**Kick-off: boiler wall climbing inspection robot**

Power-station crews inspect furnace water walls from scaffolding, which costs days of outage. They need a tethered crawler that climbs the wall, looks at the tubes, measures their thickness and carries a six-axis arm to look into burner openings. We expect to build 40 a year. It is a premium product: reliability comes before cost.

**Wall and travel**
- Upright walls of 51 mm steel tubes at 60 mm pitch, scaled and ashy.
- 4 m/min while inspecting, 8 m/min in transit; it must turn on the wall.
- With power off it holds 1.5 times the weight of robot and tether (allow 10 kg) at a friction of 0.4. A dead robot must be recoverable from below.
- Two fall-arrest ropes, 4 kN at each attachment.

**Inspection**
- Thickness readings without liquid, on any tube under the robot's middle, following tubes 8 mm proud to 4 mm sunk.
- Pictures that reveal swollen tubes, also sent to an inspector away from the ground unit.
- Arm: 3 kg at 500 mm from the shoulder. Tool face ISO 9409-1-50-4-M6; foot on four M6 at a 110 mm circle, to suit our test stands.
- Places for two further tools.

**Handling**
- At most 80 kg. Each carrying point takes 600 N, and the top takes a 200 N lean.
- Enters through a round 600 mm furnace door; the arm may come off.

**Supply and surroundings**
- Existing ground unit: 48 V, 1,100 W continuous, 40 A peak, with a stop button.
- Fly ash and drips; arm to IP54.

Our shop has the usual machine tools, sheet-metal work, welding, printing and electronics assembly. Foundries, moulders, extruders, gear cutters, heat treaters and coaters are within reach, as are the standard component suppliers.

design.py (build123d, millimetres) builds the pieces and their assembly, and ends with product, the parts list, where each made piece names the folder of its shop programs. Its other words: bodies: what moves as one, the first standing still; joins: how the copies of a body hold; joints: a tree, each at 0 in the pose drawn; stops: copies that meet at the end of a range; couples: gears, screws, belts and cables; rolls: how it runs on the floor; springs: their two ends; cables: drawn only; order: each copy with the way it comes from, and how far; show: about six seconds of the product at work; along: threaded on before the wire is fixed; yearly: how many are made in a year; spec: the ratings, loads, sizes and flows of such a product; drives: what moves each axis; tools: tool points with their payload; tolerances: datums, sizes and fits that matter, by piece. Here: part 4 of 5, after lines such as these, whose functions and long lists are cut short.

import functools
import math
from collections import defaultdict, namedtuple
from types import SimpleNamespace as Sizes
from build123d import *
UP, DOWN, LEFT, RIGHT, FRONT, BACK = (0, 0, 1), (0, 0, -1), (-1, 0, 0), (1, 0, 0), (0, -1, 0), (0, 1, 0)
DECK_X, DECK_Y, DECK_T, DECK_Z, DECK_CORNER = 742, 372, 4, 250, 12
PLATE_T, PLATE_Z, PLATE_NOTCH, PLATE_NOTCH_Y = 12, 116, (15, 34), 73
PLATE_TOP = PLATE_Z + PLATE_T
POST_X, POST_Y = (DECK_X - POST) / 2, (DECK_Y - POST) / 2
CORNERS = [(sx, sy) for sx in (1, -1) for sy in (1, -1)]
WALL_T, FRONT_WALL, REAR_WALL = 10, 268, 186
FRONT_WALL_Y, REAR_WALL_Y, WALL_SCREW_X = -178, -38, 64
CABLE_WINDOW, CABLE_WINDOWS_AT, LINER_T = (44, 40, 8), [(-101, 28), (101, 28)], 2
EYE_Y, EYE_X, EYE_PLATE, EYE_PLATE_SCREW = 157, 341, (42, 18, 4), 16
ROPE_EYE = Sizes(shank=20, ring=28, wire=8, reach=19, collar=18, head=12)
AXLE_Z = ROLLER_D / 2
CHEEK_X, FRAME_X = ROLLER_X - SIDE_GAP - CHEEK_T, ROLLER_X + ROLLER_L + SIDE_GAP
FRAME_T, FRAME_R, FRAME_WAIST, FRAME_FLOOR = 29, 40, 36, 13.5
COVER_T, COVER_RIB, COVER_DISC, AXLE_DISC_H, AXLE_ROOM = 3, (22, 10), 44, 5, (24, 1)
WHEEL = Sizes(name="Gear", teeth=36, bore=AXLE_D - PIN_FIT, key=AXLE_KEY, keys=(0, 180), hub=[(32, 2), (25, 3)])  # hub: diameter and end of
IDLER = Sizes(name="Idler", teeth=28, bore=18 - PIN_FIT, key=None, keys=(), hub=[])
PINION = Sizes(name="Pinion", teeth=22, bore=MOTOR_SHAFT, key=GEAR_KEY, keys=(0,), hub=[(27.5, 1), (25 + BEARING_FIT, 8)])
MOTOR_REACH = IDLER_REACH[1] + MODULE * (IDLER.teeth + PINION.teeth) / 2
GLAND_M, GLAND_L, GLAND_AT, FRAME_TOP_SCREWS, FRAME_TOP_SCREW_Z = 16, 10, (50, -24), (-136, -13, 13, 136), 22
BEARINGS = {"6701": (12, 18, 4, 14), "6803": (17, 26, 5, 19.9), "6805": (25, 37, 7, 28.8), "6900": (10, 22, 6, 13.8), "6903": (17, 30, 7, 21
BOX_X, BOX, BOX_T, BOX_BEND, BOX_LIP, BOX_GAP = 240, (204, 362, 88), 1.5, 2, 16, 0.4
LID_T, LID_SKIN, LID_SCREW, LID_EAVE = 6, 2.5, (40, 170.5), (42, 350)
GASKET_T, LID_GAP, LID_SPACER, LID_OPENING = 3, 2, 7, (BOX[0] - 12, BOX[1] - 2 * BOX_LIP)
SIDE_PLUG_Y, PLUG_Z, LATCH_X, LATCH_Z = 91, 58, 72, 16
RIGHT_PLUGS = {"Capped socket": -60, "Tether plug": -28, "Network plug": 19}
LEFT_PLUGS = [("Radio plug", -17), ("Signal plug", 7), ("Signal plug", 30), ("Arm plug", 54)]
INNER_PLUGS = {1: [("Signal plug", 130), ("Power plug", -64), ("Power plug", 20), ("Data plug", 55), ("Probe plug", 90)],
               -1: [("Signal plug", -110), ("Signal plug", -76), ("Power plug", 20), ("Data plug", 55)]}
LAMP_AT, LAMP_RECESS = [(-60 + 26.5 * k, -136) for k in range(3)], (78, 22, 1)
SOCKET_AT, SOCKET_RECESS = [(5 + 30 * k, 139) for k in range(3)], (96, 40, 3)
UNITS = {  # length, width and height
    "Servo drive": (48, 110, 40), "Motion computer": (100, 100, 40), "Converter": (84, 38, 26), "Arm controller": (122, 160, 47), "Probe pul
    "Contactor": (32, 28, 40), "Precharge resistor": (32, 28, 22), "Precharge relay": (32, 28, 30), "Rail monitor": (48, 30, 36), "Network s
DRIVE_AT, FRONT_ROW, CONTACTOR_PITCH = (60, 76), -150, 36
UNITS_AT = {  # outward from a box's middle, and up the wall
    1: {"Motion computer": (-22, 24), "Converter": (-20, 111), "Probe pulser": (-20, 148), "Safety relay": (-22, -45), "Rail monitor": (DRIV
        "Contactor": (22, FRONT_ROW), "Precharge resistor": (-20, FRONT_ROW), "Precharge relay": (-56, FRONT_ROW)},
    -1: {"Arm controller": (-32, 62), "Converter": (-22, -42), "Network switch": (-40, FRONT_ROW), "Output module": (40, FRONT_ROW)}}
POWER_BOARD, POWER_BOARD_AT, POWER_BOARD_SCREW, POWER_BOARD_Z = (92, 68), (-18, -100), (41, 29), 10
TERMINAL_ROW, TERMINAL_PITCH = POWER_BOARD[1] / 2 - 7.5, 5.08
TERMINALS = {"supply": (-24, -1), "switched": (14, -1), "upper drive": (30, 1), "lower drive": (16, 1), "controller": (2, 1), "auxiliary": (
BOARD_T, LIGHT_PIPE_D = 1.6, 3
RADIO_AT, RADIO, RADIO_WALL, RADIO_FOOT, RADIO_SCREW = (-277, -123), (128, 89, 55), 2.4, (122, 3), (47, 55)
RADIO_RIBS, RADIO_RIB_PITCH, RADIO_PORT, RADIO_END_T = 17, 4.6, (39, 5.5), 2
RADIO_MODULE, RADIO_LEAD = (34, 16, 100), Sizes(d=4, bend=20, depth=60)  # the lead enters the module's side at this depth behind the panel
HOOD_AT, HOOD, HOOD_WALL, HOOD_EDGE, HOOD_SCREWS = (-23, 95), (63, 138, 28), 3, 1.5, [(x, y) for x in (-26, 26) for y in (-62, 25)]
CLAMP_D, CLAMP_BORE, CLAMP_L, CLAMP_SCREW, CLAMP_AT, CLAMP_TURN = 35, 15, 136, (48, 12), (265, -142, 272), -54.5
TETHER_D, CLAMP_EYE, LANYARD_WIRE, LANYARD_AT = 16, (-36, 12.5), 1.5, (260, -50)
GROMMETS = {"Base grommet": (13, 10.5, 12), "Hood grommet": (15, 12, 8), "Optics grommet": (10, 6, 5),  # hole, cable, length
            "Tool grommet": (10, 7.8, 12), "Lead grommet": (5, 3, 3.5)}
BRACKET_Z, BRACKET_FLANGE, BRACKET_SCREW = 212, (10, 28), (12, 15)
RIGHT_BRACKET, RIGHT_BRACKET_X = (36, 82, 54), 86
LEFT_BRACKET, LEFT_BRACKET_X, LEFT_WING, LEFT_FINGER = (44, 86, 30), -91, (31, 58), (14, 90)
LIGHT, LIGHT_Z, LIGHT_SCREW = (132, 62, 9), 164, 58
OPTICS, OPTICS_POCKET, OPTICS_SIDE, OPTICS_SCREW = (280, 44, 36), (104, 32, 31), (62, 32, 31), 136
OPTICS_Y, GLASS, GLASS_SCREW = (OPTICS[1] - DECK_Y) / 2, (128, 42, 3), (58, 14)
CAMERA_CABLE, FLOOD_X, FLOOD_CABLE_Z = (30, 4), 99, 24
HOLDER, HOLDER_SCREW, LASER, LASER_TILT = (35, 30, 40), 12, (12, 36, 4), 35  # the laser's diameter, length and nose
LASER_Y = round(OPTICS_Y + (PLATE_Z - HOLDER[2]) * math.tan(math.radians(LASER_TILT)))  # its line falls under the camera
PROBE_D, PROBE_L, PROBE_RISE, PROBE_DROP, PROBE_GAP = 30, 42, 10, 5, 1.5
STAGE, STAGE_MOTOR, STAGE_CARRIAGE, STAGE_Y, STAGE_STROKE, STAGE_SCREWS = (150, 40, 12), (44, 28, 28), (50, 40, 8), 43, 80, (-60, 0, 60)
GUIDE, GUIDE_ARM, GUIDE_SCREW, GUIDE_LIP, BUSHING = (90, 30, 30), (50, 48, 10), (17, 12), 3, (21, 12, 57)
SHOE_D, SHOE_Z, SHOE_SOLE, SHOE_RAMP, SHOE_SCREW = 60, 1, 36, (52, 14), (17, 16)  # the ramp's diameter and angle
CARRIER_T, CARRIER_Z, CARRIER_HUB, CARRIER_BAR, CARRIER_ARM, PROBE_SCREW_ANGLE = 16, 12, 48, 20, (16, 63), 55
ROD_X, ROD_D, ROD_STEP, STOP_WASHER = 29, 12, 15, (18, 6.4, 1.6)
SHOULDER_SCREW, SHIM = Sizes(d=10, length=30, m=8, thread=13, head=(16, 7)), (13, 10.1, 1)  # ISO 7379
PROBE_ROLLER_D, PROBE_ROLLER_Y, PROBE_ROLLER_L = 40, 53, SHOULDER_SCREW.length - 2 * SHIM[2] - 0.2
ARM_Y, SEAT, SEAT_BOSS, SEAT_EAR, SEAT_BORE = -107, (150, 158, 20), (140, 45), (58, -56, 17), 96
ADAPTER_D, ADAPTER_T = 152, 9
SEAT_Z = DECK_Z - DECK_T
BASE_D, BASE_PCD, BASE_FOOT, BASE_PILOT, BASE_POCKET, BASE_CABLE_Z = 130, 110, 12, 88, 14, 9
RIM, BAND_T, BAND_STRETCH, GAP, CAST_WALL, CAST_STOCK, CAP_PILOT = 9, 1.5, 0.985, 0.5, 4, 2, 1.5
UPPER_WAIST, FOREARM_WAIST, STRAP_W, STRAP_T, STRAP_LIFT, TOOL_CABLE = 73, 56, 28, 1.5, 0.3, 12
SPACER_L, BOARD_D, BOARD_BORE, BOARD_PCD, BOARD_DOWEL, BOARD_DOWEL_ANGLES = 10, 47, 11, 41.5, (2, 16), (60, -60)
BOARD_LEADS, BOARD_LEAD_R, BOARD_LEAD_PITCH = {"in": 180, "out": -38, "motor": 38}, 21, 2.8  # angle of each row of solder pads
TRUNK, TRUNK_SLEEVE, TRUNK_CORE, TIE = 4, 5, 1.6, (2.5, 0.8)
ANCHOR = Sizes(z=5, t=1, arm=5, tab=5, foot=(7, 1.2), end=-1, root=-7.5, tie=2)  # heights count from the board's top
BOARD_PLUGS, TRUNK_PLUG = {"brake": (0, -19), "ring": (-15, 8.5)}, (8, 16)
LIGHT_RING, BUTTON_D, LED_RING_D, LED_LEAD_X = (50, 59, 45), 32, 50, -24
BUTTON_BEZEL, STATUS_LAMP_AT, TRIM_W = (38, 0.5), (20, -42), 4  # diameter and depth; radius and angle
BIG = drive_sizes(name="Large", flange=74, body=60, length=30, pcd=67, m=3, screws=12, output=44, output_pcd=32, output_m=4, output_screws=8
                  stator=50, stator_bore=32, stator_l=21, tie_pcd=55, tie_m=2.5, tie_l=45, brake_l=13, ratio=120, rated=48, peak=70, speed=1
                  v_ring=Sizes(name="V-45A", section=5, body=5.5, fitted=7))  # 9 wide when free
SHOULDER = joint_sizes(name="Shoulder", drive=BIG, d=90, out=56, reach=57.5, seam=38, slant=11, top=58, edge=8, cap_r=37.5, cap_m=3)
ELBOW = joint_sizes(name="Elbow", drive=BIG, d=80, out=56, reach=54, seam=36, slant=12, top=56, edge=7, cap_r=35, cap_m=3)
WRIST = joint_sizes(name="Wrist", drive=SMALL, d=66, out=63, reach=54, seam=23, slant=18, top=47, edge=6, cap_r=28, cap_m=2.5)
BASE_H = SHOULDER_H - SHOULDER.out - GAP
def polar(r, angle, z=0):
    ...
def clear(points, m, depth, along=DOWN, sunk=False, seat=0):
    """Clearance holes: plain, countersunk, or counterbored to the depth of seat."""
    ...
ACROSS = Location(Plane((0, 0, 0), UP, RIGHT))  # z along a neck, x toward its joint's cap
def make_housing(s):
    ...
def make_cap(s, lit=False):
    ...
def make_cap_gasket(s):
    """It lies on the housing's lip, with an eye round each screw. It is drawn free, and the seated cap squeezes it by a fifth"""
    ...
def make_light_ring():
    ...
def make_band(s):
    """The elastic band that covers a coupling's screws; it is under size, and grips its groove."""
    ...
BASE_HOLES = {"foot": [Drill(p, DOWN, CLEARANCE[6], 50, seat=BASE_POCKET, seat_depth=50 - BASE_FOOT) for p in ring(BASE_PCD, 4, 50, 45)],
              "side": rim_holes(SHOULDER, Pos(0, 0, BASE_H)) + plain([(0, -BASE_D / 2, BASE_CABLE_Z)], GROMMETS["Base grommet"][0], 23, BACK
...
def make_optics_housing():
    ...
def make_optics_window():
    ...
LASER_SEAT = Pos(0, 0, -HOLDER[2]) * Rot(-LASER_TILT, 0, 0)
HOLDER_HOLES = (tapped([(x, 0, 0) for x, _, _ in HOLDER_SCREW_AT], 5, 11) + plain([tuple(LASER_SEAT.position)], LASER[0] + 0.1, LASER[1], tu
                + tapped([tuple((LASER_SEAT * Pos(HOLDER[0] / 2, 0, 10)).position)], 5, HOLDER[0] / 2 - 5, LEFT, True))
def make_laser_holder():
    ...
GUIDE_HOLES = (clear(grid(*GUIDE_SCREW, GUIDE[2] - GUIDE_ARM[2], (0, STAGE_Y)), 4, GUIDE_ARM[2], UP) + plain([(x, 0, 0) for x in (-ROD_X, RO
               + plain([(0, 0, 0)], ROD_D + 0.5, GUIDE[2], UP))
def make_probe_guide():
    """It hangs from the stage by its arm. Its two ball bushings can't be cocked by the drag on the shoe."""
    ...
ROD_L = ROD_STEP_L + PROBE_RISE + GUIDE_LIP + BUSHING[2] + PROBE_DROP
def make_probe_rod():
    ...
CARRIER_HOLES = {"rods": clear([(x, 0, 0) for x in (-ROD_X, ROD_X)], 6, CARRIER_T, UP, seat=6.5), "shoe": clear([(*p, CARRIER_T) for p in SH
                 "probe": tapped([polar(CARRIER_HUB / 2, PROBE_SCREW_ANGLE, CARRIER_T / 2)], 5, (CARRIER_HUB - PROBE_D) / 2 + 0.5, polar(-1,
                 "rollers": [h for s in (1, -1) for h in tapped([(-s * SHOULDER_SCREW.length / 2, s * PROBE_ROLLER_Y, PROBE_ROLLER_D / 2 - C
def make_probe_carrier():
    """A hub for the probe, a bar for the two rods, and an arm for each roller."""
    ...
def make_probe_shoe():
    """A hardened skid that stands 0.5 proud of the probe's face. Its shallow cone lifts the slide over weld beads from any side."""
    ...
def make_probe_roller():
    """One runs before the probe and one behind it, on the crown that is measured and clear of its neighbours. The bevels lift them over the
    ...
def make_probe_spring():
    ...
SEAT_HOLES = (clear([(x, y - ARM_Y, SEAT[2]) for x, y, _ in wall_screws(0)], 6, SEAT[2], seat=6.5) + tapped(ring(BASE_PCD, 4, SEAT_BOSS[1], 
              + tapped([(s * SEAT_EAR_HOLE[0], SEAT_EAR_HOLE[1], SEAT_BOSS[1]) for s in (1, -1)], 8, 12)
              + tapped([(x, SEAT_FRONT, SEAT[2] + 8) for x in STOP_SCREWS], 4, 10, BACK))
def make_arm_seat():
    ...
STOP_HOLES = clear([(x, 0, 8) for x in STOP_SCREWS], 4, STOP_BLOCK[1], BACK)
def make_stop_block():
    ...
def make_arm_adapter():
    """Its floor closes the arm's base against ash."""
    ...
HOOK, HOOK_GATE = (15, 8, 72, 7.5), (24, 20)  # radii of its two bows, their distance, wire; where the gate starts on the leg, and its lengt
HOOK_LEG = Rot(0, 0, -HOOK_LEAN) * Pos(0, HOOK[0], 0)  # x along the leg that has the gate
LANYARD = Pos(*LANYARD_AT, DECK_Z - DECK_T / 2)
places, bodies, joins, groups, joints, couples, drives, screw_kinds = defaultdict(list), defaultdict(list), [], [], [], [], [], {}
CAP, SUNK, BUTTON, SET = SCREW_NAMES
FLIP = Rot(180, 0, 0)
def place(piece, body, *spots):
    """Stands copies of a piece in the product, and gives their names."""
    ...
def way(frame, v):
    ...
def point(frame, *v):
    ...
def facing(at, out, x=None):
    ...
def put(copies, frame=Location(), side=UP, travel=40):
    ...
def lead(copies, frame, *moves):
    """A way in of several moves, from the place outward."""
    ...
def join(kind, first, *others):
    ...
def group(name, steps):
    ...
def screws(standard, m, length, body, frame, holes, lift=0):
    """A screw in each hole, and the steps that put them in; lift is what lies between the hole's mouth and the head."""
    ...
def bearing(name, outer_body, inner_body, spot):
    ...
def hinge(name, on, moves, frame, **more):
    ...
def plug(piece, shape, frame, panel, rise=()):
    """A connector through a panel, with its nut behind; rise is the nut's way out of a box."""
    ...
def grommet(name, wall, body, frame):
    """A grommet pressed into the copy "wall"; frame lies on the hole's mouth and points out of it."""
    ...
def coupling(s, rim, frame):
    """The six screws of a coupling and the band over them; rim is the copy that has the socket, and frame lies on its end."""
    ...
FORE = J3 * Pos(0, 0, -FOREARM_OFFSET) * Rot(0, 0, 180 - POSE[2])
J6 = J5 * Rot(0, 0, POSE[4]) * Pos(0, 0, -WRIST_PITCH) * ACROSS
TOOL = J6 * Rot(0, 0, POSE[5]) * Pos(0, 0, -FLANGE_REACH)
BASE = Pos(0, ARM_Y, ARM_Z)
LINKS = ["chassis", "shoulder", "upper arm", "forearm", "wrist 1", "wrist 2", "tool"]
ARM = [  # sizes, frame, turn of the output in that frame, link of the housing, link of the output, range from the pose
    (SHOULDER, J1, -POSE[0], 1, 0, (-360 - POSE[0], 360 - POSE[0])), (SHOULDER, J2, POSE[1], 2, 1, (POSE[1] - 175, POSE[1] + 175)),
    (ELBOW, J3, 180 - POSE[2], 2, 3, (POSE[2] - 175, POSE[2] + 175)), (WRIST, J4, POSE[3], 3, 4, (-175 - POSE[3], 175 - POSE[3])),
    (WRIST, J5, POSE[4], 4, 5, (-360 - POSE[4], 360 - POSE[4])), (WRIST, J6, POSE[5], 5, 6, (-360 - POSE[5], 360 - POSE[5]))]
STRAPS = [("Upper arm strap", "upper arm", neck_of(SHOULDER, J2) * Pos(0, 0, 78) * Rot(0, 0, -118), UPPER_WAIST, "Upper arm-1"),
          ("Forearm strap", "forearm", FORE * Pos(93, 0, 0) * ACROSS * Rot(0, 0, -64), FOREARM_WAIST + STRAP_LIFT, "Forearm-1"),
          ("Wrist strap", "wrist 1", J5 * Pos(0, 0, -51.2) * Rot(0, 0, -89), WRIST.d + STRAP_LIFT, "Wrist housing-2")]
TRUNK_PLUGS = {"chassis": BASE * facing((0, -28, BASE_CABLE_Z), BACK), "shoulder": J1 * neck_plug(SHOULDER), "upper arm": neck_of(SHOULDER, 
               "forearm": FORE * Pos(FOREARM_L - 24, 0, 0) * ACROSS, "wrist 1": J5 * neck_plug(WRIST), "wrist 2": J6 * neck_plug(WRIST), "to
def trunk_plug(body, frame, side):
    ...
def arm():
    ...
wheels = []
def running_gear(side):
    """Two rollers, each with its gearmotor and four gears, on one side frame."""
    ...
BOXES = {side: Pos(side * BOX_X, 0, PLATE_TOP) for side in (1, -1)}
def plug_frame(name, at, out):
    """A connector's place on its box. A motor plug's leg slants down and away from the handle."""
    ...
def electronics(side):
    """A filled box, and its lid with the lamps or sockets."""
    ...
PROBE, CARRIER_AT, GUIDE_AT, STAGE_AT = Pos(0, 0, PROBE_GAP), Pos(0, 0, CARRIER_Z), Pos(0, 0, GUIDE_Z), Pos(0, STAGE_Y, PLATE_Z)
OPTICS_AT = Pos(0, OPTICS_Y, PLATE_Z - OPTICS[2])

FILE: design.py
def probe_slide():
    """The springs press its rollers on the tube that is measured; it follows that tube down where it is worn or bent away, and up over welds."""
    feet = [CARRIER_AT * Pos(x, 0, CARRIER_T) for x in (-ROD_X, ROD_X)]
    tops = [point(foot, 0, 0, ROD_L) for foot in feet]
    stage = place("Stage rail", "chassis", STAGE_AT) + place("Stage carriage", "probe carriage", STAGE_AT)
    joints.append({"name": "traverse", "type": "slide", "on": "chassis", "moves": "probe carriage", "at": point(STAGE_AT, 0, 0, 5 - STAGE[2]), "axis": list(RIGHT), "range": [-STAGE_STROKE / 2, STAGE_STROKE / 2]})
    joints.append({"name": "probe", "type": "slide", "on": "probe carriage", "moves": "probe", "at": point(GUIDE_AT, ROD_X, 0, GUIDE[2]), "axis": list(UP), "range": [-PROBE_DROP, PROBE_RISE]})
    drives.append({"joint": "traverse", "by": stage, "rated": 60, "peak": 60, "speed": 40})
    steps = [{"put": place("Probe carrier", "probe", CARRIER_AT)}, put(place("Probe rod", "probe", *feet)), *screws(CAP, 6, 20, "probe", CARRIER_AT, CARRIER_HOLES["rods"]),
             put(place("Probe shoe", "probe", Pos(0, 0, SHOE_Z)), side=DOWN), *screws(CAP, 4, 16, "probe", CARRIER_AT, CARRIER_HOLES["shoe"]),
             put(place("Thickness probe", "probe", PROBE), side=DOWN, travel=60), *screws(SET, 5, 12, "probe", CARRIER_AT, CARRIER_HOLES["probe"], 12 - (CARRIER_HUB - PROBE_D) / 2)]
    for name, h in zip(("upper probe roller", "lower probe roller"), CARRIER_HOLES["rollers"]):
        end = CARRIER_AT * facing(h.at, tuple(-v for v in h.along))
        at = lambda z: end * Pos(0, 0, SHIM[2] + z)
        drum = place("Probe roller", name, at(0))
        (outer_1, inner_1), (outer_2, inner_2) = (bearing("Probe roller", name, "probe", at(z)) for z in (0, PROBE_ROLLER_L - BEARINGS["6900"][2]))
        join("press", drum, outer_1, outer_2)
        hinge(name, "probe", name, Pos(at(3).position) * facing((0, 0, 0), RIGHT))
        wheels.append([name, drum[0]])
        steps += [put(place("Shim", "probe", end), end), put(group(name, [{"put": drum}, put(outer_1 + inner_1, end, DOWN), put(outer_2 + inner_2, end)]), end),
                  put(place("Shim", "probe", at(PROBE_ROLLER_L)), end), put(place("Shoulder screw", "probe", end), end, UP, 50)]
    guide, bushings = place("Probe guide", "probe carriage", GUIDE_AT), place("Ball bushing", "probe carriage", *[GUIDE_AT * Pos(x, 0, GUIDE_LIP) for x in (-ROD_X, ROD_X)])
    join("glue", guide, bushings)
    steps += [put(place("Probe spring", "probe", *feet), travel=110),
              put(group("probe guide", [{"put": guide}, put(bushings), put(stage), *screws(CAP, 4, 16, "probe carriage", GUIDE_AT, GUIDE_HOLES[:4])]), travel=70),
              put(place("Stop washer", "probe", *[Pos(*p) for p in tops])), *screws(CAP, 6, 12, "probe", Location(), clear(tops, 6, STOP_WASHER[2]), STOP_WASHER[2])]
    return group("probe slide", steps)


def optics():
    roof, housing = OPTICS_AT * Pos(0, 0, OPTICS_POCKET[2]), place("Optics housing", "chassis", OPTICS_AT)
    mouths = [Pos(*CAMERA_CABLE, OPTICS[2]), *(facing(h.at, BACK) for h in FLOOD_CABLE_HOLES)]
    return group("optics", [
        {"put": housing}, *(grommet("Optics grommet", housing, "chassis", OPTICS_AT * mouth) for mouth in mouths),
        put(place("Wall camera", "chassis", roof) + place("Camera lamp", "chassis", *[roof * Pos(x, 0, 0) for x in (-FLOOD_X, FLOOD_X)]), side=DOWN),
        *screws(SUNK, 3, 10, "chassis", OPTICS_AT, OPTICS_HOLES[4:10]), put(place("Optics window", "chassis", OPTICS_AT * Pos(0, 0, -GLASS[2])), side=DOWN),
        *screws(BUTTON, 3, 8, "chassis", OPTICS_AT, OPTICS_HOLES[-4:], GLASS[2]), *screws(BUTTON, 3, 6, "chassis", OPTICS_AT, OPTICS_FRONT_HOLES)])


HOLDER_AT = Pos(0, LASER_Y, PLATE_Z)


def laser():
    """The set screw lets the line be turned square to the tubes."""
    return group("laser", [{"put": place("Laser holder", "chassis", HOLDER_AT)}, put(place("Line laser", "chassis", HOLDER_AT * LASER_SEAT), LASER_SEAT, DOWN),
                           *screws(SET, 5, 12, "chassis", HOLDER_AT, HOLDER_HOLES[3:], 12 - (HOLDER[0] - LASER[0]) / 2)])


FRONT_FACE = FRONT_WALL_Y - WALL_T / 2


def wall_at(y):
    return facing((0, y + WALL_T / 2, PLATE_TOP), FRONT, RIGHT)


def front_wall():
    frame = wall_at(FRONT_WALL_Y)
    light = frame * Pos(0, LIGHT_Z - PLATE_TOP, WALL_T)
    wall, liners = place("Front wall", "chassis", frame), place("Window liner", "chassis", *[frame * Pos(at) for at in CABLE_WINDOWS_AT])
    join("glue", wall, liners)
    steps = [{"put": wall}, put(liners, frame, UP, 14), put(place("Work light", "chassis", light), frame),
             *screws(CAP, 4, 12, "chassis", light, clear([(x, 0, LIGHT[2]) for x in (-LIGHT_SCREW, LIGHT_SCREW)], 4, LIGHT[2], seat=4))]
    for piece, x in (("Left bracket", LEFT_BRACKET_X), ("Right bracket", RIGHT_BRACKET_X)):
        spot = Pos(x, FRONT_FACE, BRACKET_Z)
        steps += [put(place(piece, "chassis", spot), frame), *screws(CAP, 4, 20, "chassis", spot, BRACKET_HOLES[:2])]
    join("press", wall, blank := place("Blanking plug", "chassis", frame * Pos(WALL_SPARE_HOLES[-1].at)))
    steps += [put(blank, frame), *screws(CAP, 4, 8, "chassis", frame, WALL_SPARE_HOLES[:-1]), *screws(CAP, 6, 12, "chassis", Pos(LEFT_BRACKET_X, FRONT_FACE, BRACKET_Z), BRACKET_END_HOLE)]
    return group("front wall", steps + screws(CAP, 5, 20, "chassis", frame, FRONT_WALL_HOLES[-2:]))


DECK = Pos(0, 0, DECK_Z - DECK_T)
RADIO_FRAME = facing((*RADIO_AT, DECK_Z), RIGHT, BACK)


def deck():
    ends = [RADIO_FRAME * Rot(0, turn, 0) * Pos(0, 0, RADIO[0] / 2) for turn in (0, 180)]
    join("press", plate := place("Radio panel", "chassis", ends[0]), lenses := place("Radio lamp", "chassis", *[ends[0] * Pos(*p, RADIO_END_T) for p in RADIO_LAMP_AT]))
    panel = group("radio panel", [{"put": plate}, put(lenses, ends[0]), *plug("Radio socket", "Radio socket", ends[0] * Pos(*RADIO_PLUG_AT, RADIO_END_T), RADIO_END_T),
                                  put(place("Radio module", "chassis", ends[0] * Pos(ANTENNA_AT)), ends[0], DOWN),
                                  put(place("Antenna", "chassis", ends[0] * Pos(*ANTENNA_AT, RADIO_END_T)), ends[0])])
    radio = group("radio", [{"put": place("Radio case", "chassis", RADIO_FRAME)}, put(panel, ends[0], UP, 105), put(place("Radio end", "chassis", ends[1]), ends[1]),
                            *(step for end in ends for step in screws(BUTTON, 3, 8, "chassis", end, clear(radio_ports(RADIO_END_T), 3, RADIO_END_T)))])
    sensor, hood = Pos(*TILT_SENSOR_AT, DECK_Z), Pos(*HOOD_AT, DECK_Z)
    return group("deck", [{"put": place("Deck", "chassis", DECK)}, put(radio), *screws(CAP, 4, 8, "chassis", RADIO_FRAME, RADIO_HOLES[-4:]),
                          *screws(CAP, 4, 8, "chassis", DECK, clear(DECK_SPARE_SCREWS, 4, DECK_T)),
                          put(place("Tilt sensor", "chassis", sensor)), *screws(CAP, 3, 8, "chassis", sensor, clear([(0, y, 3) for y in (-22, 22)], 3, 3)),
                          put(cover := place("Sensor hood", "chassis", hood)), *screws(CAP, 3, 30, "chassis", hood, HOOD_HOLES[:4]),
                          grommet("Hood grommet", cover, "chassis", hood * facing(HOOD_CABLE, LEFT))])


EYE_Z = PLATE_Z + PLATE_T / 2
ROPE_EYE_X = DECK_X / 2 + EYE_PLATE[2] + ROPE_EYE.reach
HOOKS = [Pos(ROPE_EYE_X + 18, EYE_Y, EYE_Z) * Rot(0, 0, 69), Pos(-ROPE_EYE_X, EYE_Y, EYE_Z) * Rot(0, 0, 109) * Pos(19, 0, 0) * Rot(90, 0, 0)]
TETHER_COUPLING = facing((265, -420, 20), (-0.09, -1, 0))
LOOSE_ENDS = {"Arm plug cap": facing((-201, -250, 160), UP, RIGHT), "Radio plug cap": facing((-246, -217, 170), FRONT)}


def eye(spot, for_rope=False):
    pieces = ("Rope eye", "Rope eye bolt") if for_rope else ("Eye bolt",)
    return put([copy for piece in pieces for copy in place(piece, "chassis", spot)], spot)


def hooks():
    """Each hook slides along its leg until the eye passes its open gate."""
    steps = []
    for spot, anchor, swing in zip(HOOKS, ("Rope eye-1", "Rope eye-2"), (0, 90)):
        hook, gate = place("Snap hook", "chassis", spot), place("Hook gate", "chassis", spot * HOOK_LEG * Pos(HOOK_GATE[0], 0, 0) * Rot(0, 90, 0))
        join("linked", [anchor], hook)
        slide = lead(hook, spot * Rot(0, 0, swing) * HOOK_LEG, (-HOOK_GATE[0] - HOOK_GATE[1] / 2 - 5 * (not swing), 0, 0), (0, -50, 0))
        steps += [{**slide, "turn": {"at": point(spot, 0, 0, 0), "axis": way(spot, UP), "angle": swing}} if swing else slide, put(gate, spot)]
    return steps

def crawler():
    plate, seat = Pos(0, 0, PLATE_Z), Pos(0, ARM_Y, SEAT_Z)
    count = len(FRAME_SCREW_AT + OPTICS_SCREW_AT + HOLDER_SCREW_AT + STAGE_SCREW_AT)
    steps = [{"put": place("Chassis plate", "chassis", plate)},
             put(place("Post", "chassis", *[Pos(sx * POST_X, sy * POST_Y, PLATE_TOP) * Rot(0, 0, 90 * (sx != sy)) for sx, sy in CORNERS])),
             *screws(SUNK, 4, 20, "chassis", plate, clear(post_screws(0), 4, PLATE_T, UP, True)),
             put(front_wall() + place("Rear wall", "chassis", wall_at(REAR_WALL_Y))), *screws(SUNK, 6, 20, "chassis", plate, clear(wall_screws(0), 6, PLATE_T, UP, True))]
    steps += [put(unit, side=DOWN) for unit in (optics(), laser(), probe_slide(), running_gear("right"), running_gear("left"))]
    steps += screws(SUNK, 5, 20, "chassis", plate, CHASSIS_HOLES[:count]) + [step for spot in places["Cheek"] for step in screws(CAP, 5, 20, "chassis", spot, CHEEK_HOLES)]
    for x, y in SCRAPER_AT:
        spot = Pos(x, y, PLATE_Z) * Rot(0, 0, 180 * (y < 0))
        steps += [lead(place("Scraper", "chassis", spot), spot, (0, -4, 0), (0, 0, -PLATE_Z)), *screws(BUTTON, 4, 10, "chassis", spot, SCRAPER_HOLES)]
    for sx, sy in CORNERS:
        edge = facing((sx * DECK_X / 2, sy * EYE_Y, EYE_Z), (sx, 0, 0), BACK)
        steps += [put(place("Eye plate", "chassis", edge), edge), *screws(CAP, 4, 10, "chassis", edge, EYE_PLATE_HOLES[1:]), eye(edge * Pos(0, 0, EYE_PLATE[2]) * Rot(0, 0, 90 * ((sx, sy) != (-1, 1))), sy > 0)]
    steps += [eye(facing((sx * EYE_X, sy * DECK_Y / 2, EYE_Z), (0, sy, 0), RIGHT)) for sx, sy in CORNERS]
    steps += electronics(1) + electronics(-1)
    for sx, sy in CORNERS:
        edge = facing((sx * (BOX_X + LATCH_X), sy * DECK_Y / 2, EYE_Z), (0, sy, 0), (-sy, 0, 0))
        steps += [put(place("Latch", "chassis", edge), edge), *screws(BUTTON, 3, 6, "chassis", edge, clear([(0, 0, 2), (0, LATCH_Z + PLATE_T / 2, 2 - LATCH_STEP)], 3, 2))]
    steps += [put(place("Arm seat", "chassis", seat)), *screws(CAP, 6, 25, "chassis", seat, SEAT_HOLES[:4]),
              put(place("Stop block", "chassis", stop := seat * Pos(0, -ADAPTER_D / 2, SEAT[2])), side=FRONT), *screws(CAP, 4, 20, "chassis", stop, STOP_HOLES),
              put(place("Arm adapter", "chassis", seat * Pos(0, 0, SEAT_BOSS[1]))), trunk_plug("chassis", BASE, UP),
              put(base := place("Base", "chassis", BASE)), *screws(CAP, 6, 35, "chassis", BASE, BASE_HOLES["foot"]),
              grommet("Base grommet", base, "chassis", BASE * facing((0, 0.5 - BASE_D / 2, BASE_CABLE_Z), FRONT)), put(arm()), *coupling(SHOULDER, base[0], BASE * Pos(0, 0, BASE_H)),
              lead(deck(), Location(), (0, 0, 3), (0, DECK_Y, 0)), *screws(SUNK, 4, 12, "chassis", DECK, DECK_HOLES[:8])]
    for piece, body, spot, _, link in STRAPS:
        join("tie", [link], strap := place(piece, body, spot))
        steps.append({"put": strap, "in_place": "wound"})
    clamp = group("tether clamp", [{"put": place("Clamp bottom", "chassis", CLAMP * FLIP)}, put(place("Clamp top", "chassis", CLAMP)), *screws(CAP, 4, 16, "chassis", CLAMP, clamp_holes(True)[:4])])
    join("linked", lanyard := place("Lanyard", "chassis", LANYARD), ["Deck-1", "Clamp top-1"])
    return steps + [*hooks(), put(clamp), {"put": lanyard, "in_place": "threaded"}, put(place("Tether coupling", "chassis", TETHER_COUPLING)),
                    *(put(place(piece, "chassis", spot), side=FRONT) for piece, spot in LOOSE_ENDS.items())]


order = crawler()

# ---------------------------------------------------------------- cables
#   48 V, 40 A   from the ground unit and its 40 A breaker, by the tether's thick branch, to the right box. All peaks together are 4 x 7 + 8 + 3 = 39 A.
#   48 V drives  behind two DC contactors in series, to the right power board and by the power link to the left one. Each servo drive (7 A peak) and the
#                arm controller (set to draw 8 A at most) has a 10 A fuse of its own. Only their power stages hang on this rail.
#                The motion computer caps what they draw together at 900 W, averaged over a second.
#   Precharge    at a reset the first contactor and the precharge relay close, and 47 ohm charge the rail's 4 mF to 45 V in 0.5 s; nothing else draws on it then.
#                The rail monitor closes the second contactor at that voltage, on a step of 3 V. Only then does the arm controller ramp up the arm's 48 V.
#   48 V control ahead of the contactors: by a 4 A fuse to the right converter, and by a 2 A fuse and the power link to the left converter, the radio and a service socket.
#   24 V right   4 A, 58 W used: computer, safety relay and coils, rail monitor, the logic of two servo drives, probe pulser, cross stage and panel lamps.
#   24 V left    4 A, 45 W used: network switch, the logic of two servo drives and of the arm controller, and the output module, which switches
#                the tilt sensor, work light, camera lamps, laser and tool camera.
#   Stop loops   two pulsed 24 V channels, limited to 50 mA, from the safety relay by the tether's thin branch to the stop button on the ground unit. When either opens,
#                the drives ramp down, both contactors and the precharge relay drop after 0.5 s, and all ten brakes set. The resistor is in series with that relay,
#                so it bridges no contactor. The reset button works only if the mirror contacts of all three have closed.
#   Rescue       a 48 V pair in the thin branch, fused at 2 A on the ground and also on the right box's capped socket, lifts the four roller brakes with all else dead.
#                The robot then rolls down the wall on a lowering rope.
# The thin branch also carries the network to the computer, which feeds the wall camera through its own network cable.
# Two cables join the boxes. The power link has the drives' rail on its two power poles, and on nine of its ten others 48 V control (2), the drives' bus (3), rescue (2) and stop (2).
# The data link is gigabit Ethernet from the computer to the left box's switch, which serves the tool camera, the radio, the arm controller, two service sockets
# and the output module, which also reads the tilt sensor.
# Each gearmotor, with its brake and encoder, hangs on its own servo drive by one side loop; the drives and the cross stage hang on the computer's bus.
# The pulser reaches the probe by a coaxial cable and plug of their own.
# The arm cable carries 48 V and CAN from the arm controller to J1's board, and on from board to board through the hollow shafts; J6's board ends the bus.
# In the arm it is four loose, finely stranded PTFE cores, drawn as one bundle, with slack turns about the axis of each joint. It is tied to the cable anchor where it leaves
# a hollow shaft, and to the brake where it leaves a board, so that the slack takes all the twist and no solder joint moves.
# Each joint board drives its stator (9 A peak in the large joints, 4 A in the small) and its brake by short leads. It reads the joint's angle to 18 bits from the output ring,
# also after a stop, and counts 4160 steps a turn from the motor ring, whose next index pulse sets the angle to one step. At power-up it finds the rotor's poles by test pulses, with the brake on.
# J6's board also feeds the light ring, lights the status lamp from the 12 V and ground of the same plug, and reads the button. The tool camera has its own cable, outside the arm.
# Where two cables start at one place, they are the branches of one moulded lead.
cables = []


def cable(d, finish, *legs):
    """Each leg is (body, frame, points); a point may carry its direction as three more numbers."""
    rows = [(body, Vector(point(frame, *p[:3])), way(frame, p[3:]) if p[3:] else None) for body, frame, points in legs for p in points]
    heading = lambda k: sum(((rows[j + 1][1] - rows[j][1]).normalized() for j in (k - 1, k) if 0 <= j < len(rows) - 1), Vector())
    cables.append({"d": d, "finish": finish, "through": [[body, [round(c, 1) for c in p], [round(c, 3) for c in Vector(v or heading(k)).normalized()]] for k, (body, p, v) in enumerate(rows)]})


def wrap(d, finish, first, last):
    """A sleeve over the cable before it, between two of its points."""
    cables.append({"d": d, "finish": finish, "through": cables[-1]["through"][first:last + 1]})


def fixed(*points, frame=Location()):
    return "chassis", frame, points


def backward(*legs):
    return [(body, frame, [(*p[:3], *(-v for v in p[3:])) for p in points[::-1]]) for body, frame, points in legs[::-1]]


def board_top(s):
    return s.drive_z + s.drive.brake_end + SPACER_L + BOARD_T


def through_shaft(n):
    """From a joint's output, through its tube, to the anchor on its board."""
    s, frame, _, case, out, _ = ARM[n - 1]
    return [(LINKS[out], frame, [(0, 0, -s.out - 4, *UP)]), (LINKS[case], frame, [(0, 0, board_top(s) + ANCHOR.tie + TIE[0], *UP)])]


def to_neck(n):
    """From the pads under a joint's board, down beside its brake and under the tie."""
    s, frame, _, case, _, _ = ARM[n - 1]
    r, under = (s.drive.body + TRUNK) / 2, board_top(s) - BOARD_T
    return LINKS[case], frame * Rot(0, 0, BOARD_LEADS["out"]), [(BOARD_LEAD_R, 0, under, *DOWN), (r, 0, under - SPACER_L - 1, *DOWN), (r, 0, s.drive_z + s.drive.brake_z + 1, *DOWN)]


def neck_mouth(n):
    s, frame, _, case, _, _ = ARM[n - 1]
    return LINKS[case], frame, [(s.reach - 2, 0, 0, *RIGHT)]


def plug_end(body, end):
    """The near (-1) or far (1) end of a trunk plug."""
    return body, TRUNK_PLUGS[body], [(0, 0, end * TRUNK_PLUG[1] / 2, *UP)]


def coil(body, frame, r, z0, z1, quarters, start=0):
    """Slack turns about a joint's axis, which wind up and unwind as it turns."""
    turns = [math.radians(start + 90 * k) for k in range(quarters + 1)]
    return body, frame, [(r * math.cos(a), r * math.sin(a), z0 + (z1 - z0) * k / quarters, -math.sin(a), math.cos(a), 0) for k, a in enumerate(turns)]


BLACK, PALE = "black rubber", "#d6d4c4 plastic"
cable(TRUNK, BLACK, fixed((0, -42, BASE_CABLE_Z, *BACK), frame=BASE), plug_end("chassis", -1))
cable(TRUNK, BLACK, plug_end("chassis", 1), coil("chassis", BASE, 26, 14, 56, 12), *through_shaft(1))
for n, other in ((1, 2), (5, 4), (6, 5)):
    s, frame, _, case, _, _ = ARM[n - 1]
    cable(TRUNK, BLACK, to_neck(n), *[(LINKS[case], frame, [(s.drive.body / 2 - 1, -20, -2, *DOWN)])] * (s is SHOULDER), plug_end(LINKS[case], -1))
    cable(TRUNK, BLACK, plug_end(LINKS[case], 1), coil(LINKS[case], frame * ACROSS, 19, s.drive.body / 2 + 7, s.reach - RIM - 3, 5, -90), *through_shaft(other))
cable(TRUNK, BLACK, to_neck(2), neck_mouth(2), plug_end("upper arm", -1))
cable(TRUNK, BLACK, plug_end("upper arm", 1), *backward(to_neck(3), neck_mouth(3)))
cable(TRUNK, BLACK, *backward(*through_shaft(3)), coil("forearm", FORE, 19, 42, 26, 8, -90), ("forearm", FORE, [(46, -6, 6, 1, 0.2, -0.4)]), plug_end("forearm", -1))
cable(TRUNK, BLACK, plug_end("forearm", 1), *backward(to_neck(4), neck_mouth(4)))
cable(TRUNK, BLACK, plug_end("tool", 1), ("tool", TOOL, [(1, -4, 15, 0.3, -0.7, 1), (9, -11, 18, *RIGHT)]), coil("tool", TOOL, 17, 17, 28, 8), *through_shaft(6))
for s, frame, _, case, _, _ in ARM:
    r, top = s.drive.body / 2 + 2.8, board_top(s)
    hole, tie, arch = s.drive_z + s.drive.lead_z, top + ANCHOR.tie + TIE[0], top + ANCHOR.tie + TIE[0] + 3 * TRUNK_CORE
    cable(TRUNK_SLEEVE, "white rubber", (LINKS[case], frame, [(0, 0, top - BOARD_T, *UP), (0, 0, tie, *UP)]))
    for k in (-1.5, -0.5, 0.5, 1.5):
        x, y, _ = polar(BOARD_LEAD_R, BOARD_LEADS["in"] + math.degrees(k * BOARD_LEAD_PITCH / BOARD_LEAD_R))
        cable(TRUNK_CORE, BLACK, (LINKS[case], frame, [(0, 0, tie, *UP), (x / 4, y / 4, arch, x, y, 0), (0.7 * x, 0.7 * y, arch, x, y, 0), (x, y, top, *DOWN)]))
    cable(GROMMETS["Lead grommet"][1], "red plastic", (LINKS[case], frame, [(0, s.drive.stator / 2 - 1.5, hole, *BACK), (0, s.drive.body / 2 - 1, hole, *BACK), (0, r, hole + 5, *UP), (0, r, top - 16, *UP)]),
          (LINKS[case], frame * Rot(0, 0, BOARD_DOWEL_ANGLES[0]), [(r - 1.5, 0, top - 8, -0.3, -1, 0.2)]), (LINKS[case], frame * Rot(0, 0, BOARD_LEADS["motor"]), [(BOARD_LEAD_R, 0, top - BOARD_T, *UP)]))
    cable(1.5, "blue plastic", (LINKS[case], frame, [(0, -s.drive.body / 2, top - 17, 0, -1, 1), (0, -r, top - 3, *UP), (*BOARD_PLUGS["brake"], top + 4, *BACK)]))
cable(1.5, "blue plastic", ("wrist 2", J6, [(*BOARD_PLUGS["ring"], board_top(WRIST) + 4, *UP), (LED_LEAD_X, 0, 42, *UP), (LED_LEAD_X, 0, LIGHT_RING[0], *UP)]))
cable(1.5, "blue plastic", ("wrist 2", J6, [(*BOARD_PLUGS["ring"], board_top(WRIST) + 4, *UP), (0, 0, 42, *UP), (0, 0, LIGHT_RING[0], *UP)]))
cable(1.5, "blue plastic", ("wrist 2", J6, [(*BOARD_PLUGS["ring"], board_top(WRIST) + 4, *UP), (-7, 10, 39, *RIGHT), (11, 1, 38.5), (*polar(*STATUS_LAMP_AT, 42), *UP),
                                            (*polar(*STATUS_LAMP_AT, LIGHT_RING[0]), *UP)]))

PLUG_LEVEL, BOX_FRONT = PLATE_TOP + PLUG_Z, -BOX[1] / 2
# The upper right motor cable's way from plug to gland, between handle and eye and no further out than the handle; the other three mirror it
SIDE_LOOP = [(400, 119, 106, 0.59, -0.19, -1), (420, 82, 55, 0, -0.8, -0.6), (408, 59, 38, -0.71, -0.57, -0.42)]
for sx, sy in CORNERS:
    loop = [(sx * x, sy * y, z, sx * i, sy * j, k) for x, y, z, i, j, k in SIDE_LOOP]
    socket = BOXES[sx] * plug_frame("Motor plug", (sx * BOX[0] / 2, sy * SIDE_PLUG_Y, PLUG_Z), (sx, 0, 0))
    gland_y, gland_z, (motor_y, motor_z) = sy * GLAND_AT[0], AXLE_Z + GLAND_AT[1], on_train(sy, MOTOR_REACH)
    through_gland = [(sx * (FRAME_X + x), gland_y, gland_z, -sx, 0, 0) for x in (FRAME_T + COVER_T + GLAND_L, -8)]
    cable(10, BLACK, fixed((PLUG_LEG.length, 0, PLUG_LEG.z, *RIGHT), frame=socket), fixed(*loop, *through_gland,
                           (sx * 250, gland_y, 18, -sx, 0, 0), (sx * 218, motor_y, AXLE_Z + motor_z - 22, *UP)))
    wrap(*((13, BLACK, 3, 4) if (sx, sy) == (1, 1) else (11.5, PALE, 1, 2)))  # a bend guard on one loop, and a label's sleeve on the others
    cable(5, BLACK, fixed((sx * (BOX[0] / 2 - PLUG_SHANK), sy * SIDE_PLUG_Y, PLUG_Z, -sx, 0, 0), (sx * DRIVE_AT[0], sy * SIDE_PLUG_Y, BOX_T + UNITS["Servo drive"][2], *DOWN), frame=BOXES[sx]))


def terminal(side, name):
    x, row = TERMINALS[name]
    return side * POWER_BOARD_AT[0] + x - row * TERMINAL_PITCH / 2, POWER_BOARD_AT[1] + row * TERMINAL_ROW, BOX_T + POWER_BOARD_Z + 10, *UP


def strip(side, name, y, s=1, x=0):
    """A place on a unit's strip of terminals; s = -1 is the lower servo drive, and x the way to the second contactor."""
    at = DRIVE_AT if name == "Servo drive" else UNITS_AT[side][name]
    return side * at[0] + x, s * (at[1] + y), BOX_T + UNITS[name][2], *UP


def front_socket(x):
    return x, BOX_FRONT + PLUG_SHANK, PLUG_Z, *BACK


def wire(side, d, start, end, height=None):
    """A sheathed lead in a box, from where it leaves one part to where it leaves the other, arched to a height."""
    arch = [((start[0] + end[0]) / 2, (start[1] + end[1]) / 2, height)] if height else []
    cable(d, BLACK, fixed(start, *arch, (*end[:3], *(-v for v in end[3:])), frame=BOXES[side]))


def inner_socket(side, k):
    return side * (PLUG_SHANK - BOX[0] / 2), INNER_PLUGS[side][k][1], PLUG_Z, side, 0, 0


def inner_plug(side, k, heading):
    """The tail of a plug on a box's inner wall."""
    name, y = INNER_PLUGS[side][k]
    return side * (BOX_X - BOX[0] / 2 - PLUG_SHAPES[name][-1][1]), y, PLUG_LEVEL, *heading


def under_lid(at, recess=0):
    return *at, BOX[2] + LID_GAP + LID_T - recess - PLUG_SHANK, *DOWN


LINK, DATA_LINK = ({side: inner_socket(side, k) for side in (1, -1)} for k in (2, 3))
CONTROL_INLET = front_socket(RIGHT_PLUGS["Tether plug"])
CONTACTORS = [[strip(1, "Contactor", y, x=x) for y in (-4, 0, 4)] for x in (0, CONTACTOR_PITCH)]  # line, coil with mirror contact, load
PRECHARGE = [strip(1, "Precharge relay", y) for y in (-4, 0, 4)]
for side, power, switched, bus, safety in ((1, inner_socket(1, 1), CONTACTORS[1][2], strip(1, "Motion computer", 10), strip(1, "Safety relay", 4)), (-1, LINK[-1], LINK[-1], LINK[-1], LINK[-1])):
    wire(side, 5, power, terminal(side, "supply"), 72)
    wire(side, 5, switched, terminal(side, "switched"), 72)
    wire(side, 4, terminal(side, "auxiliary"), strip(side, "Converter", -6), 76)
    for s, name in ((1, "upper drive"), (-1, "lower drive")):
        wire(side, 4, terminal(side, name), strip(side, "Servo drive", -36, s), 66)
    for y, source, height in ((-20, bus, 70), (-8, safety, 76), (4, strip(side, "Converter", 4), 64)):  # bus, stop with rescue, and 24 V go from drive to drive
        wire(side, 3, source, strip(side, "Servo drive", y), height)
        wire(side, 3, strip(side, "Servo drive", y), strip(side, "Servo drive", y, -1), height)
wire(1, 6, inner_socket(1, 1), CONTACTORS[0][0], 74)
wire(1, 5, CONTACTORS[0][2], CONTACTORS[1][0], 60)
wire(1, 6, CONTACTORS[1][2], LINK[1], 76)
for start, end in ((CONTACTORS[1][0], PRECHARGE[0]), (PRECHARGE[2], strip(1, "Precharge resistor", -4)), (strip(1, "Precharge resistor", 4), CONTACTORS[1][2]),
                   (CONTACTORS[1][2], strip(1, "Rail monitor", -5)), (strip(1, "Rail monitor", 0), CONTACTORS[1][1])):
    wire(1, 2, start, end, 68)
for end in (CONTACTORS[0][1], PRECHARGE[1], strip(1, "Rail monitor", 5), CONTACTORS[1][1], CONTROL_INLET, LINK[1], strip(1, "Converter", 0), strip(1, "Motion computer", -38)):
    wire(1, 3, strip(1, "Safety relay", 0), end, 70)
wire(1, 3, LINK[1], terminal(1, "link"), 72)
wire(1, 3, LINK[1], strip(1, "Motion computer", 16), 76)
wire(1, 4, strip(1, "Converter", 8), strip(1, "Motion computer", 32), 64)
for y, end in ((-4, strip(1, "Converter", 8)), (0, strip(1, "Motion computer", 38)), (4, inner_socket(1, 4))):
    wire(1, 4, strip(1, "Probe pulser", y), end, 68)
for k, socket in enumerate((front_socket(RIGHT_PLUGS["Network plug"]), front_socket(RIGHT_PLUGS["Capped socket"]), CONTROL_INLET, inner_socket(1, 0), DATA_LINK[1])):
    wire(1, 4, socket, strip(1, "Motion computer", 5 * k - 26), 72)
for at in LAMP_AT:
    wire(1, 4, strip(1, "Motion computer", 0), under_lid(at), 72)
RADIO_INLET, SENSOR_INLET, CAMERA_INLET, ARM_OUTLET = (front_socket(x) for _, x in LEFT_PLUGS)
for d, y, end in ((5, -66, terminal(-1, "controller")), (5, -52, ARM_OUTLET), (3, -38, strip(-1, "Converter", 8)), (3, -24, strip(-1, "Servo drive", -8))):
    wire(-1, d, strip(-1, "Arm controller", y), end, 72)
for end in (RADIO_INLET, under_lid(SOCKET_AT[0], SOCKET_RECESS[2])):
    wire(-1, 3, terminal(-1, "link"), end, 68)
for name in ("Network switch", "Output module"):
    wire(-1, 3, strip(-1, "Converter", 0), strip(-1, name, 5), 60)
for end in (DATA_LINK[-1], CAMERA_INLET, RADIO_INLET, strip(-1, "Arm controller", -10), strip(-1, "Output module", 0), *(under_lid(at, SOCKET_RECESS[2]) for at in SOCKET_AT[1:])):
    wire(-1, 4, strip(-1, "Network switch", 0), end, 74)
for end in (SENSOR_INLET, CAMERA_INLET, inner_socket(-1, 0), inner_socket(-1, 1)):
    wire(-1, 3, strip(-1, "Output module", -4), end, 70)

for k, d in ((2, 12), (3, 6.5)):
    cable(d, BLACK, fixed(inner_plug(1, k, LEFT), (0, INNER_PLUGS[1][k][1], PLUG_LEVEL - 12), inner_plug(-1, k, LEFT)))
cable(4, BLACK, fixed(inner_plug(-1, 0, RIGHT), (-40, -130, 176), (-20, FRONT_FACE, LIGHT_Z, *FRONT)))
cable(4, BLACK, fixed(inner_plug(-1, 0, RIGHT), (-50, -100, 172), (-14, -72, 146)), fixed((0, 0, 52, *DOWN), (0, 0, LASER[1] - LASER[2], *DOWN), frame=HOLDER_AT * LASER_SEAT))
for h, between in zip(FLOOD_CABLE_HOLES, ([(-62, -72, 166), (-76, -92, 124)], [(-40, -66, 168), (44, -76, 130), (88, -104, 110)])):
    x, y, z = h.at
    cable(GROMMETS["Optics grommet"][1], BLACK, fixed(inner_plug(-1, 1, RIGHT), *between), fixed((x, y + 8, z, *FRONT), (x, 13, z, *FRONT), frame=OPTICS_AT))
cable(5, BLACK, fixed(inner_plug(1, 4, LEFT), (40, 74, 212)), ("probe carriage", Location(), [(4, 28, 226)]), ("probe", PROBE, [(0, 0, 170, *DOWN), (0, 0, PROBE_L + 8, *DOWN)]))
cable(5, BLACK, fixed(inner_plug(1, 0, LEFT), (70, 118, 150, *DOWN)), fixed(((STAGE[0] + STAGE_MOTOR[0]) / 2, STAGE_MOTOR[1] / 2, -STAGE_MOTOR[2] / 2, *FRONT), frame=STAGE_AT))
LEFT_PLUG_X = [x - BOX_X for _, x in LEFT_PLUGS]
cable(8, BLACK, fixed((RADIO_AT[0] + RADIO[0] / 2 + RADIO_END_T + PLUG_SHAPES["Radio socket"][-1][1], RADIO_AT[1] + RADIO_PLUG_AT[0], DECK_Z + RADIO_PLUG_AT[1], *RIGHT), (-156, -164, 274), (-144, -208, 274), (-156, -261, 248),
                      (-193, -294, 215), (-227, -293, 195), (-250, -258, 186), (LEFT_PLUG_X[0], BOX_FRONT - 42, PLUG_LEVEL, *BACK)))
wrap(9, "white plastic", 5, 6)
# In the radio's case a lead takes 48 V and two network pairs from the socket to the module
RADIO_SIDE = ANTENNA_AT[0] - RADIO_MODULE[0] / 2
cable(RADIO_LEAD.d, BLACK, fixed((*RADIO_PLUG_AT, RADIO_END_T - PLUG_SHANK, *DOWN), (RADIO_SIDE - RADIO_LEAD.bend, ANTENNA_AT[1], RADIO_LEAD.bend - RADIO_LEAD.depth, *DOWN),
                                 (RADIO_SIDE, ANTENNA_AT[1], -RADIO_LEAD.depth, *RIGHT), frame=RADIO_FRAME * Pos(0, 0, RADIO[0] / 2)))
cable(GROMMETS["Hood grommet"][1], "black fabric", fixed(*[(HOOD_CABLE[0] + x, *HOOD_CABLE[1:], *LEFT) for x in (13.5, -2.5)], frame=Pos(*HOOD_AT, DECK_Z)),
      fixed((-90, 20, 260), (-121, -24, 258), (-136, -86, 258), (-136, -190, 258), (-144, -263, 260), (-180, -305, 236), (-219, -279, 202), (LEFT_PLUG_X[1], BOX_FRONT - 42, PLUG_LEVEL, *BACK)))
cable(GROMMETS["Base grommet"][1], "light grey plastic", fixed((0, -42, BASE_CABLE_Z, *FRONT), (0, -78, BASE_CABLE_Z, *FRONT), frame=BASE),
      fixed((-3, -227, 298), (-22, -263, 262), (-76, -300, 215), (-134, -312, 190), (-174, -296, 186), (LEFT_PLUG_X[3], BOX_FRONT - 46, PLUG_LEVEL, *BACK)))
UNDER_STRAP = [(body, spot, [((d + TOOL_CABLE) / 2, 0, z * way_on, 0, 0, way_on) for z in (-STRAP_W / 2, STRAP_W / 2)]) for (_, body, spot, d, _), way_on in zip(STRAPS, (1, 1, -1))]
cable(TOOL_CABLE, "black fabric",
      fixed((LEFT_PLUG_X[2], BOX_FRONT - 42, PLUG_LEVEL, *FRONT), (-206, -284, 168), (-177, -322, 163), (-118, -327, 190), (-60, -306, 240), (-5, -266, 320), (46, -211, 410), (82, -164, 490)),
      ("upper arm", Location(), [(92, -112, 526)]), UNDER_STRAP[0], ("upper arm", Location(), [(72, -14, 621), (58, 2, 664), (40, 26, 691)]),
      ("forearm", Location(), [(16, 60, 686)]), UNDER_STRAP[1], ("forearm", Location(), [(-3, 199, 641), (9, 240, 632)]),
      ("wrist 1", Location(), [(60, 252, 634), (123, 239, 630), (160, 244, 635), (128, 275, 634)]), UNDER_STRAP[2],
      ("wrist 2", Location(), [(58, 360, 642), (17, 388, 640), (-9, 398, 600), (-7, 402, 540)]), ("tool", Location(), [(18, 398, 480), (48, 388, 448, 1, -0.2, -0.3)]))

cable(TETHER_D, BLACK, fixed(point(TETHER_COUPLING, 0, 0, 160), point(TETHER_COUPLING, 0, 0, 62)))
cable(TETHER_D, BLACK, fixed(point(TETHER_COUPLING, 0, 0, -62), (280, -316, 44), (298, -290, 120), (311, -270, 210), (317, -234, 264)), fixed((CLAMP_L / 2, 0, 0, *LEFT), frame=CLAMP))
cable(CLAMP_BORE, BLACK, fixed((CLAMP_L / 2, 0, 0, *LEFT), (-CLAMP_L / 2, 0, 0, *LEFT), frame=CLAMP))  # the tether, as its clamp squeezes it
cable(14, BLACK, fixed((-CLAMP_L / 2, 0, 0, *LEFT), frame=CLAMP), fixed((196, -70, 274), (165, -92, 272), (149, -145, 270), (141, -223, 256), (124, -250, 180), (108, -222, 146), (99, FRONT_WALL_Y, 152, -0.4, 1, 0),
                                                                       (62, -148, 152), (20, -128, 160), (14, -92, 175), (48, -66, 185), inner_plug(1, 1, RIGHT)))
cable(8, BLACK, fixed((-CLAMP_L / 2, 0, 0, *LEFT), frame=CLAMP), fixed((186, -66, 284), (128, -94, 288), (92, -140, 306), (46, -208, 296), (35, -295, 250), (72, -338, 225), (133, -326, 200), (195, -292, 188),
                                                                      (BOX_X + RIGHT_PLUGS["Tether plug"], BOX_FRONT - 74, PLUG_LEVEL, *BACK)))
cable(GROMMETS["Optics grommet"][1], BLACK,
      fixed((BOX_X + RIGHT_PLUGS["Network plug"], BOX_FRONT - 46, PLUG_LEVEL, *FRONT), (241, -266, 178), (182, -289, 168), (100, -297, 160), (19, -286, 150), (-56, -272, 145), (-96, -236, 148),
            (-101, FRONT_WALL_Y, 154, *BACK), (-66, -148, 150), (0, -158, 152)), fixed((*CAMERA_CABLE, 50, *DOWN), (*CAMERA_CABLE, OPTICS_POCKET[2], *DOWN), (14.5, 0, 17, *LEFT), frame=OPTICS_AT))
# Spare lengths: a branch of the sensor's lead, a hank at the tool cable, and a reserve network lead that is tied along the tether.
SPARE_PLUG = facing((-238, -338, 190), (-0.3, -1, -0.4))
cable(8, BLACK, fixed((-180, -305, 236, -1, -0.3, -0.8)), fixed((0, 0, 0, *UP), frame=SPARE_PLUG))
for d, start, end in ((11, 0, 22), (13, 22, 82), (15, 40, 45), (15, 72, 82)):  # bend guard, body, nut and cap of the plug that is moulded on it
    cable(d, "black plastic", fixed((0, 0, start), (0, 0, end), frame=SPARE_PLUG))
cable(5, BLACK, fixed((-90, -312, 204), (-120, -340, 176), (-146, -350, 164), (-166, -358, 160), (-168, -341, 154), (-146, -320, 158), (-120, -304, 168), (-91, -292, 184), (-61, -287, 186),
                      (-33, -267, 190), (-18, -245, 196), (-31, -240, 200), (-48, -261, 202), (-69, -286, 200), (-90, -312, 204)))
cable(7, BLACK, fixed((236, -578, 14), (236, -482, 16), (240, -410, 36), (258, -367, 44), (268, -325, 58), (281, -286, 98), (282, -258, 155), (262, -236, 226), (247, -198, 278), (256, -176, 298),
                      (283, -178, 303), (310, -213, 296), (326, -252, 262), (322, -278, 208), (307, -299, 120), (286, -332, 60), (270, -371, 48), (276, -412, 48), (293, -414, 40), (293, -362, 28),
                      (292, -314, 44), (309, -285, 116)))
for at, r in ((facing((298, -290, 116), (0.2, 0.25, 1)), 17.5), (facing((270, -369, 26), (0.09, 1, 0.2)), 27), (facing((-92, -316, 206), (1, 0.4, 0.8)), 16)):  # cable ties
    cable(2.5, "black plastic", coil("chassis", at, r, 0, 0, 4))
CHAIN = [Vector(-201, BOX_FRONT, PLUG_LEVEL - 4), Vector(point(LOOSE_ENDS["Arm plug cap"], 0, 11, 2))]
cable(0.8, "chrome", fixed(*(tuple(end) for end in CHAIN)))
for k in range(13):  # the chain's beads
    cable(2.4, "chrome", fixed(*(tuple(CHAIN[0] + (CHAIN[1] - CHAIN[0]) * (k + t) / 13) for t in (0.25, 0.75))))
cable(1, "stainless steel", fixed((-247, BOX_FRONT, PLUG_LEVEL - 4, *FRONT)), fixed((0, 0, 0, *UP), frame=LOOSE_ENDS["Radio plug cap"]))
for spot in (BOXES[1] * facing((RIGHT_PLUGS["Capped socket"], BOX_FRONT, PLUG_Z), FRONT, LEFT), *(BOXES[-1] * facing((*at, BOX[2] + LID_GAP + LID_T - SOCKET_RECESS[2]), UP, (1, -1, 0)) for at in SOCKET_AT)):
    cable(1, "stainless steel", fixed((8, 0, 1, 1, 0, 1), (15, 0, 10, *UP), (3, 0, 13, *LEFT), frame=spot))  # the wire that keeps a socket's cap
cable(5, "stainless steel", fixed((-4.3, -10, 12.2), (-2.9, -20, 15.3), frame=LANYARD))
# The two fall-arrest ropes: an eye with two clips and a taped tail on the right, an eye, a buffer and its spring between two washers on the left.
cable(4, "stainless steel", fixed((340, -6, 0), (146, 0, 0), (118, 2, 0), (88, 0, 11), (HOOK[2] + 1.5, 0, 0, *DOWN), (88, 0, -11), (118, -2, 0), (146, 4, 0), (170, 2, 0), frame=HOOKS[0]))
for x, s in ((118, -1), (146, 1)):
    cable(4, "stainless steel", fixed((x, 24 * s, 6), (x, 0, 6), (x, -8 * s, 0), (x, 0, -6), (x, 24 * s, -6), frame=HOOKS[0]))
    cable(10, "stainless steel", fixed((x, 9 * s, -10), (x, 9 * s, 10), frame=HOOKS[0]))
cable(13, BLACK, fixed((166, 0, 0), (240, -2, 0), frame=HOOKS[0]))
LEFT_ROPE = HOOKS[1] * Pos(HOOK[2] + 1.5, 0, 0) * Rot(0, 98, 0)
cable(4, "stainless steel", fixed((2, 0, 38, *DOWN), (8, 0, 14), (0, 0, 0, *LEFT), (-8, 0, 14), (-2, 0, 38, *UP), frame=LEFT_ROPE))
cable(4, "stainless steel", fixed((0, 0, 38), (0, 0, 115, *UP), (-32, 0, 330), frame=LEFT_ROPE))
for d, finish, start, end in ((26, BLACK, 38, 70), (22, "stainless steel", 70, 73), (16, "stainless steel", 112, 115)):
    cable(d, finish, fixed((0, 0, start), (0, 0, end), frame=LEFT_ROPE))
cable(2.5, "stainless steel", coil("chassis", LEFT_ROPE, 5.5, 74, 111, 28))


def copies(name, piece):
    return [spot * piece for spot in places[name]]


if __name__ == "__main__":
    assembly = Compound(children=[
        *copies("Chassis plate", make_chassis_plate()),  # Chassis plate
        *copies("Deck", make_deck()),  # Deck
        *copies("Post", make_post()),  # Post
        *copies("Front wall", make_wall(True)),  # Front wall
        *copies("Rear wall", make_wall(False)),  # Rear wall
        *copies("Eye plate", make_eye_plate()),  # Eye plate
        *copies("Handle", make_handle()),  # Handle
        *copies("Side frame", make_side_frame()),  # Side frame
        *copies("Gear cover", make_gear_cover()),  # Gear cover
        *copies("Cheek", make_cheek()),  # Cheek
        *copies("Axle", make_axle()),  # Axle
        *copies("Roller hub", make_hub(False)),  # Roller hub
        *copies("Drive hub", make_hub(True)),  # Drive hub
        *copies("Drum", make_drum()),  # Drum
        *copies("Pole ring", make_pole_ring()),  # Pole ring
        *copies("Guard ring", make_guard_ring()),  # Guard ring
        *copies("Tread", make_tread()),  # Tread
        *copies("Gear", make_gear(WHEEL)),  # Gear
        *copies("Idler", make_gear(IDLER)),  # Idler
        *copies("Pinion", make_gear(PINION)),  # Pinion
        *copies("Scraper", make_scraper()),  # Scraper
        *copies("Right box", make_box(1)),  # Right box
        *copies("Right lid", make_lid(1)),  # Right lid
        *copies("Left box", make_box(-1)),  # Left box
        *copies("Left lid", make_lid(-1)),  # Left lid
        *copies("Lid gasket", make_lid_gasket()),  # Lid gasket
        *copies("Power board", make_power_board()),  # Power board
        *copies("Radio case", make_radio_case()),  # Radio case
        *copies("Radio panel", make_radio_end(True)),  # Radio panel
        *copies("Radio end", make_radio_end(False)),  # Radio end
        *copies("Sensor hood", make_sensor_hood()),  # Sensor hood
        *copies("Clamp top", make_clamp_half(True)),  # Clamp top
        *copies("Clamp bottom", make_clamp_half(False)),  # Clamp bottom
        *copies("Right bracket", make_right_bracket()),  # Right bracket
        *copies("Left bracket", make_left_bracket()),  # Left bracket
        *copies("Optics housing", make_optics_housing()),  # Optics housing
        *copies("Optics window", make_optics_window()),  # Optics window
        *copies("Laser holder", make_laser_holder()),  # Laser holder
        *copies("Probe guide", make_probe_guide()),  # Probe guide
        *copies("Probe rod", make_probe_rod()),  # Probe rod
        *copies("Probe carrier", make_probe_carrier()),  # Probe carrier
        *copies("Probe spring", make_probe_spring()),  # Probe spring
        *copies("Probe shoe", make_probe_shoe()),  # Probe shoe
        *copies("Probe roller", make_probe_roller()),  # Probe roller
        *copies("Arm seat", make_arm_seat()),  # Arm seat
        *copies("Stop block", make_stop_block()),  # Stop block
        *copies("Arm adapter", make_arm_adapter()),  # Arm adapter
        *copies("Base", make_base()),  # Base
        *copies("Upper arm", make_upper_arm()),  # Upper arm
        *copies("Forearm", make_forearm()),  # Forearm
        *copies("Trim ring", make_trim_ring()),  # Trim ring
        *copies("Shoulder housing", make_housing(SHOULDER)),  # Shoulder housing
        *copies("Shoulder cap", make_cap(SHOULDER)),  # Shoulder cap
        *copies("Shoulder cap gasket", make_cap_gasket(SHOULDER)),  # Shoulder cap gasket
        *copies("Shoulder output flange", make_output_flange(SHOULDER)),  # Shoulder output flange
        *copies("Shoulder band", make_band(SHOULDER)),  # Shoulder band
        *copies("Elbow housing", make_housing(ELBOW)),  # Elbow housing
        *copies("Elbow cap", make_cap(ELBOW)),  # Elbow cap
        *copies("Elbow cap gasket", make_cap_gasket(ELBOW)),  # Elbow cap gasket
        *copies("Elbow output flange", make_output_flange(ELBOW)),  # Elbow output flange
        *copies("Elbow band", make_band(ELBOW)),  # Elbow band
        *copies("Wrist housing", make_housing(WRIST)),  # Wrist housing
        *copies("Wrist cap", make_cap(WRIST)),  # Wrist cap
        *copies("Wrist cap gasket", make_cap_gasket(WRIST)),  # Wrist cap gasket
        *copies("Wrist output flange", make_output_flange(WRIST)),  # Wrist output flange
        *copies("Wrist band", make_band(WRIST)),  # Wrist band
        *copies("Light cap", make_cap(WRIST, True)),  # Light cap
        *copies("Light ring", make_light_ring()),  # Light ring
        *copies("Tool flange", make_tool_flange()),  # Tool flange
        *copies("Camera mount", make_camera_mount()),  # Camera mount
        *copies("Large motor casing", make_motor_casing(BIG)),  # Large motor casing
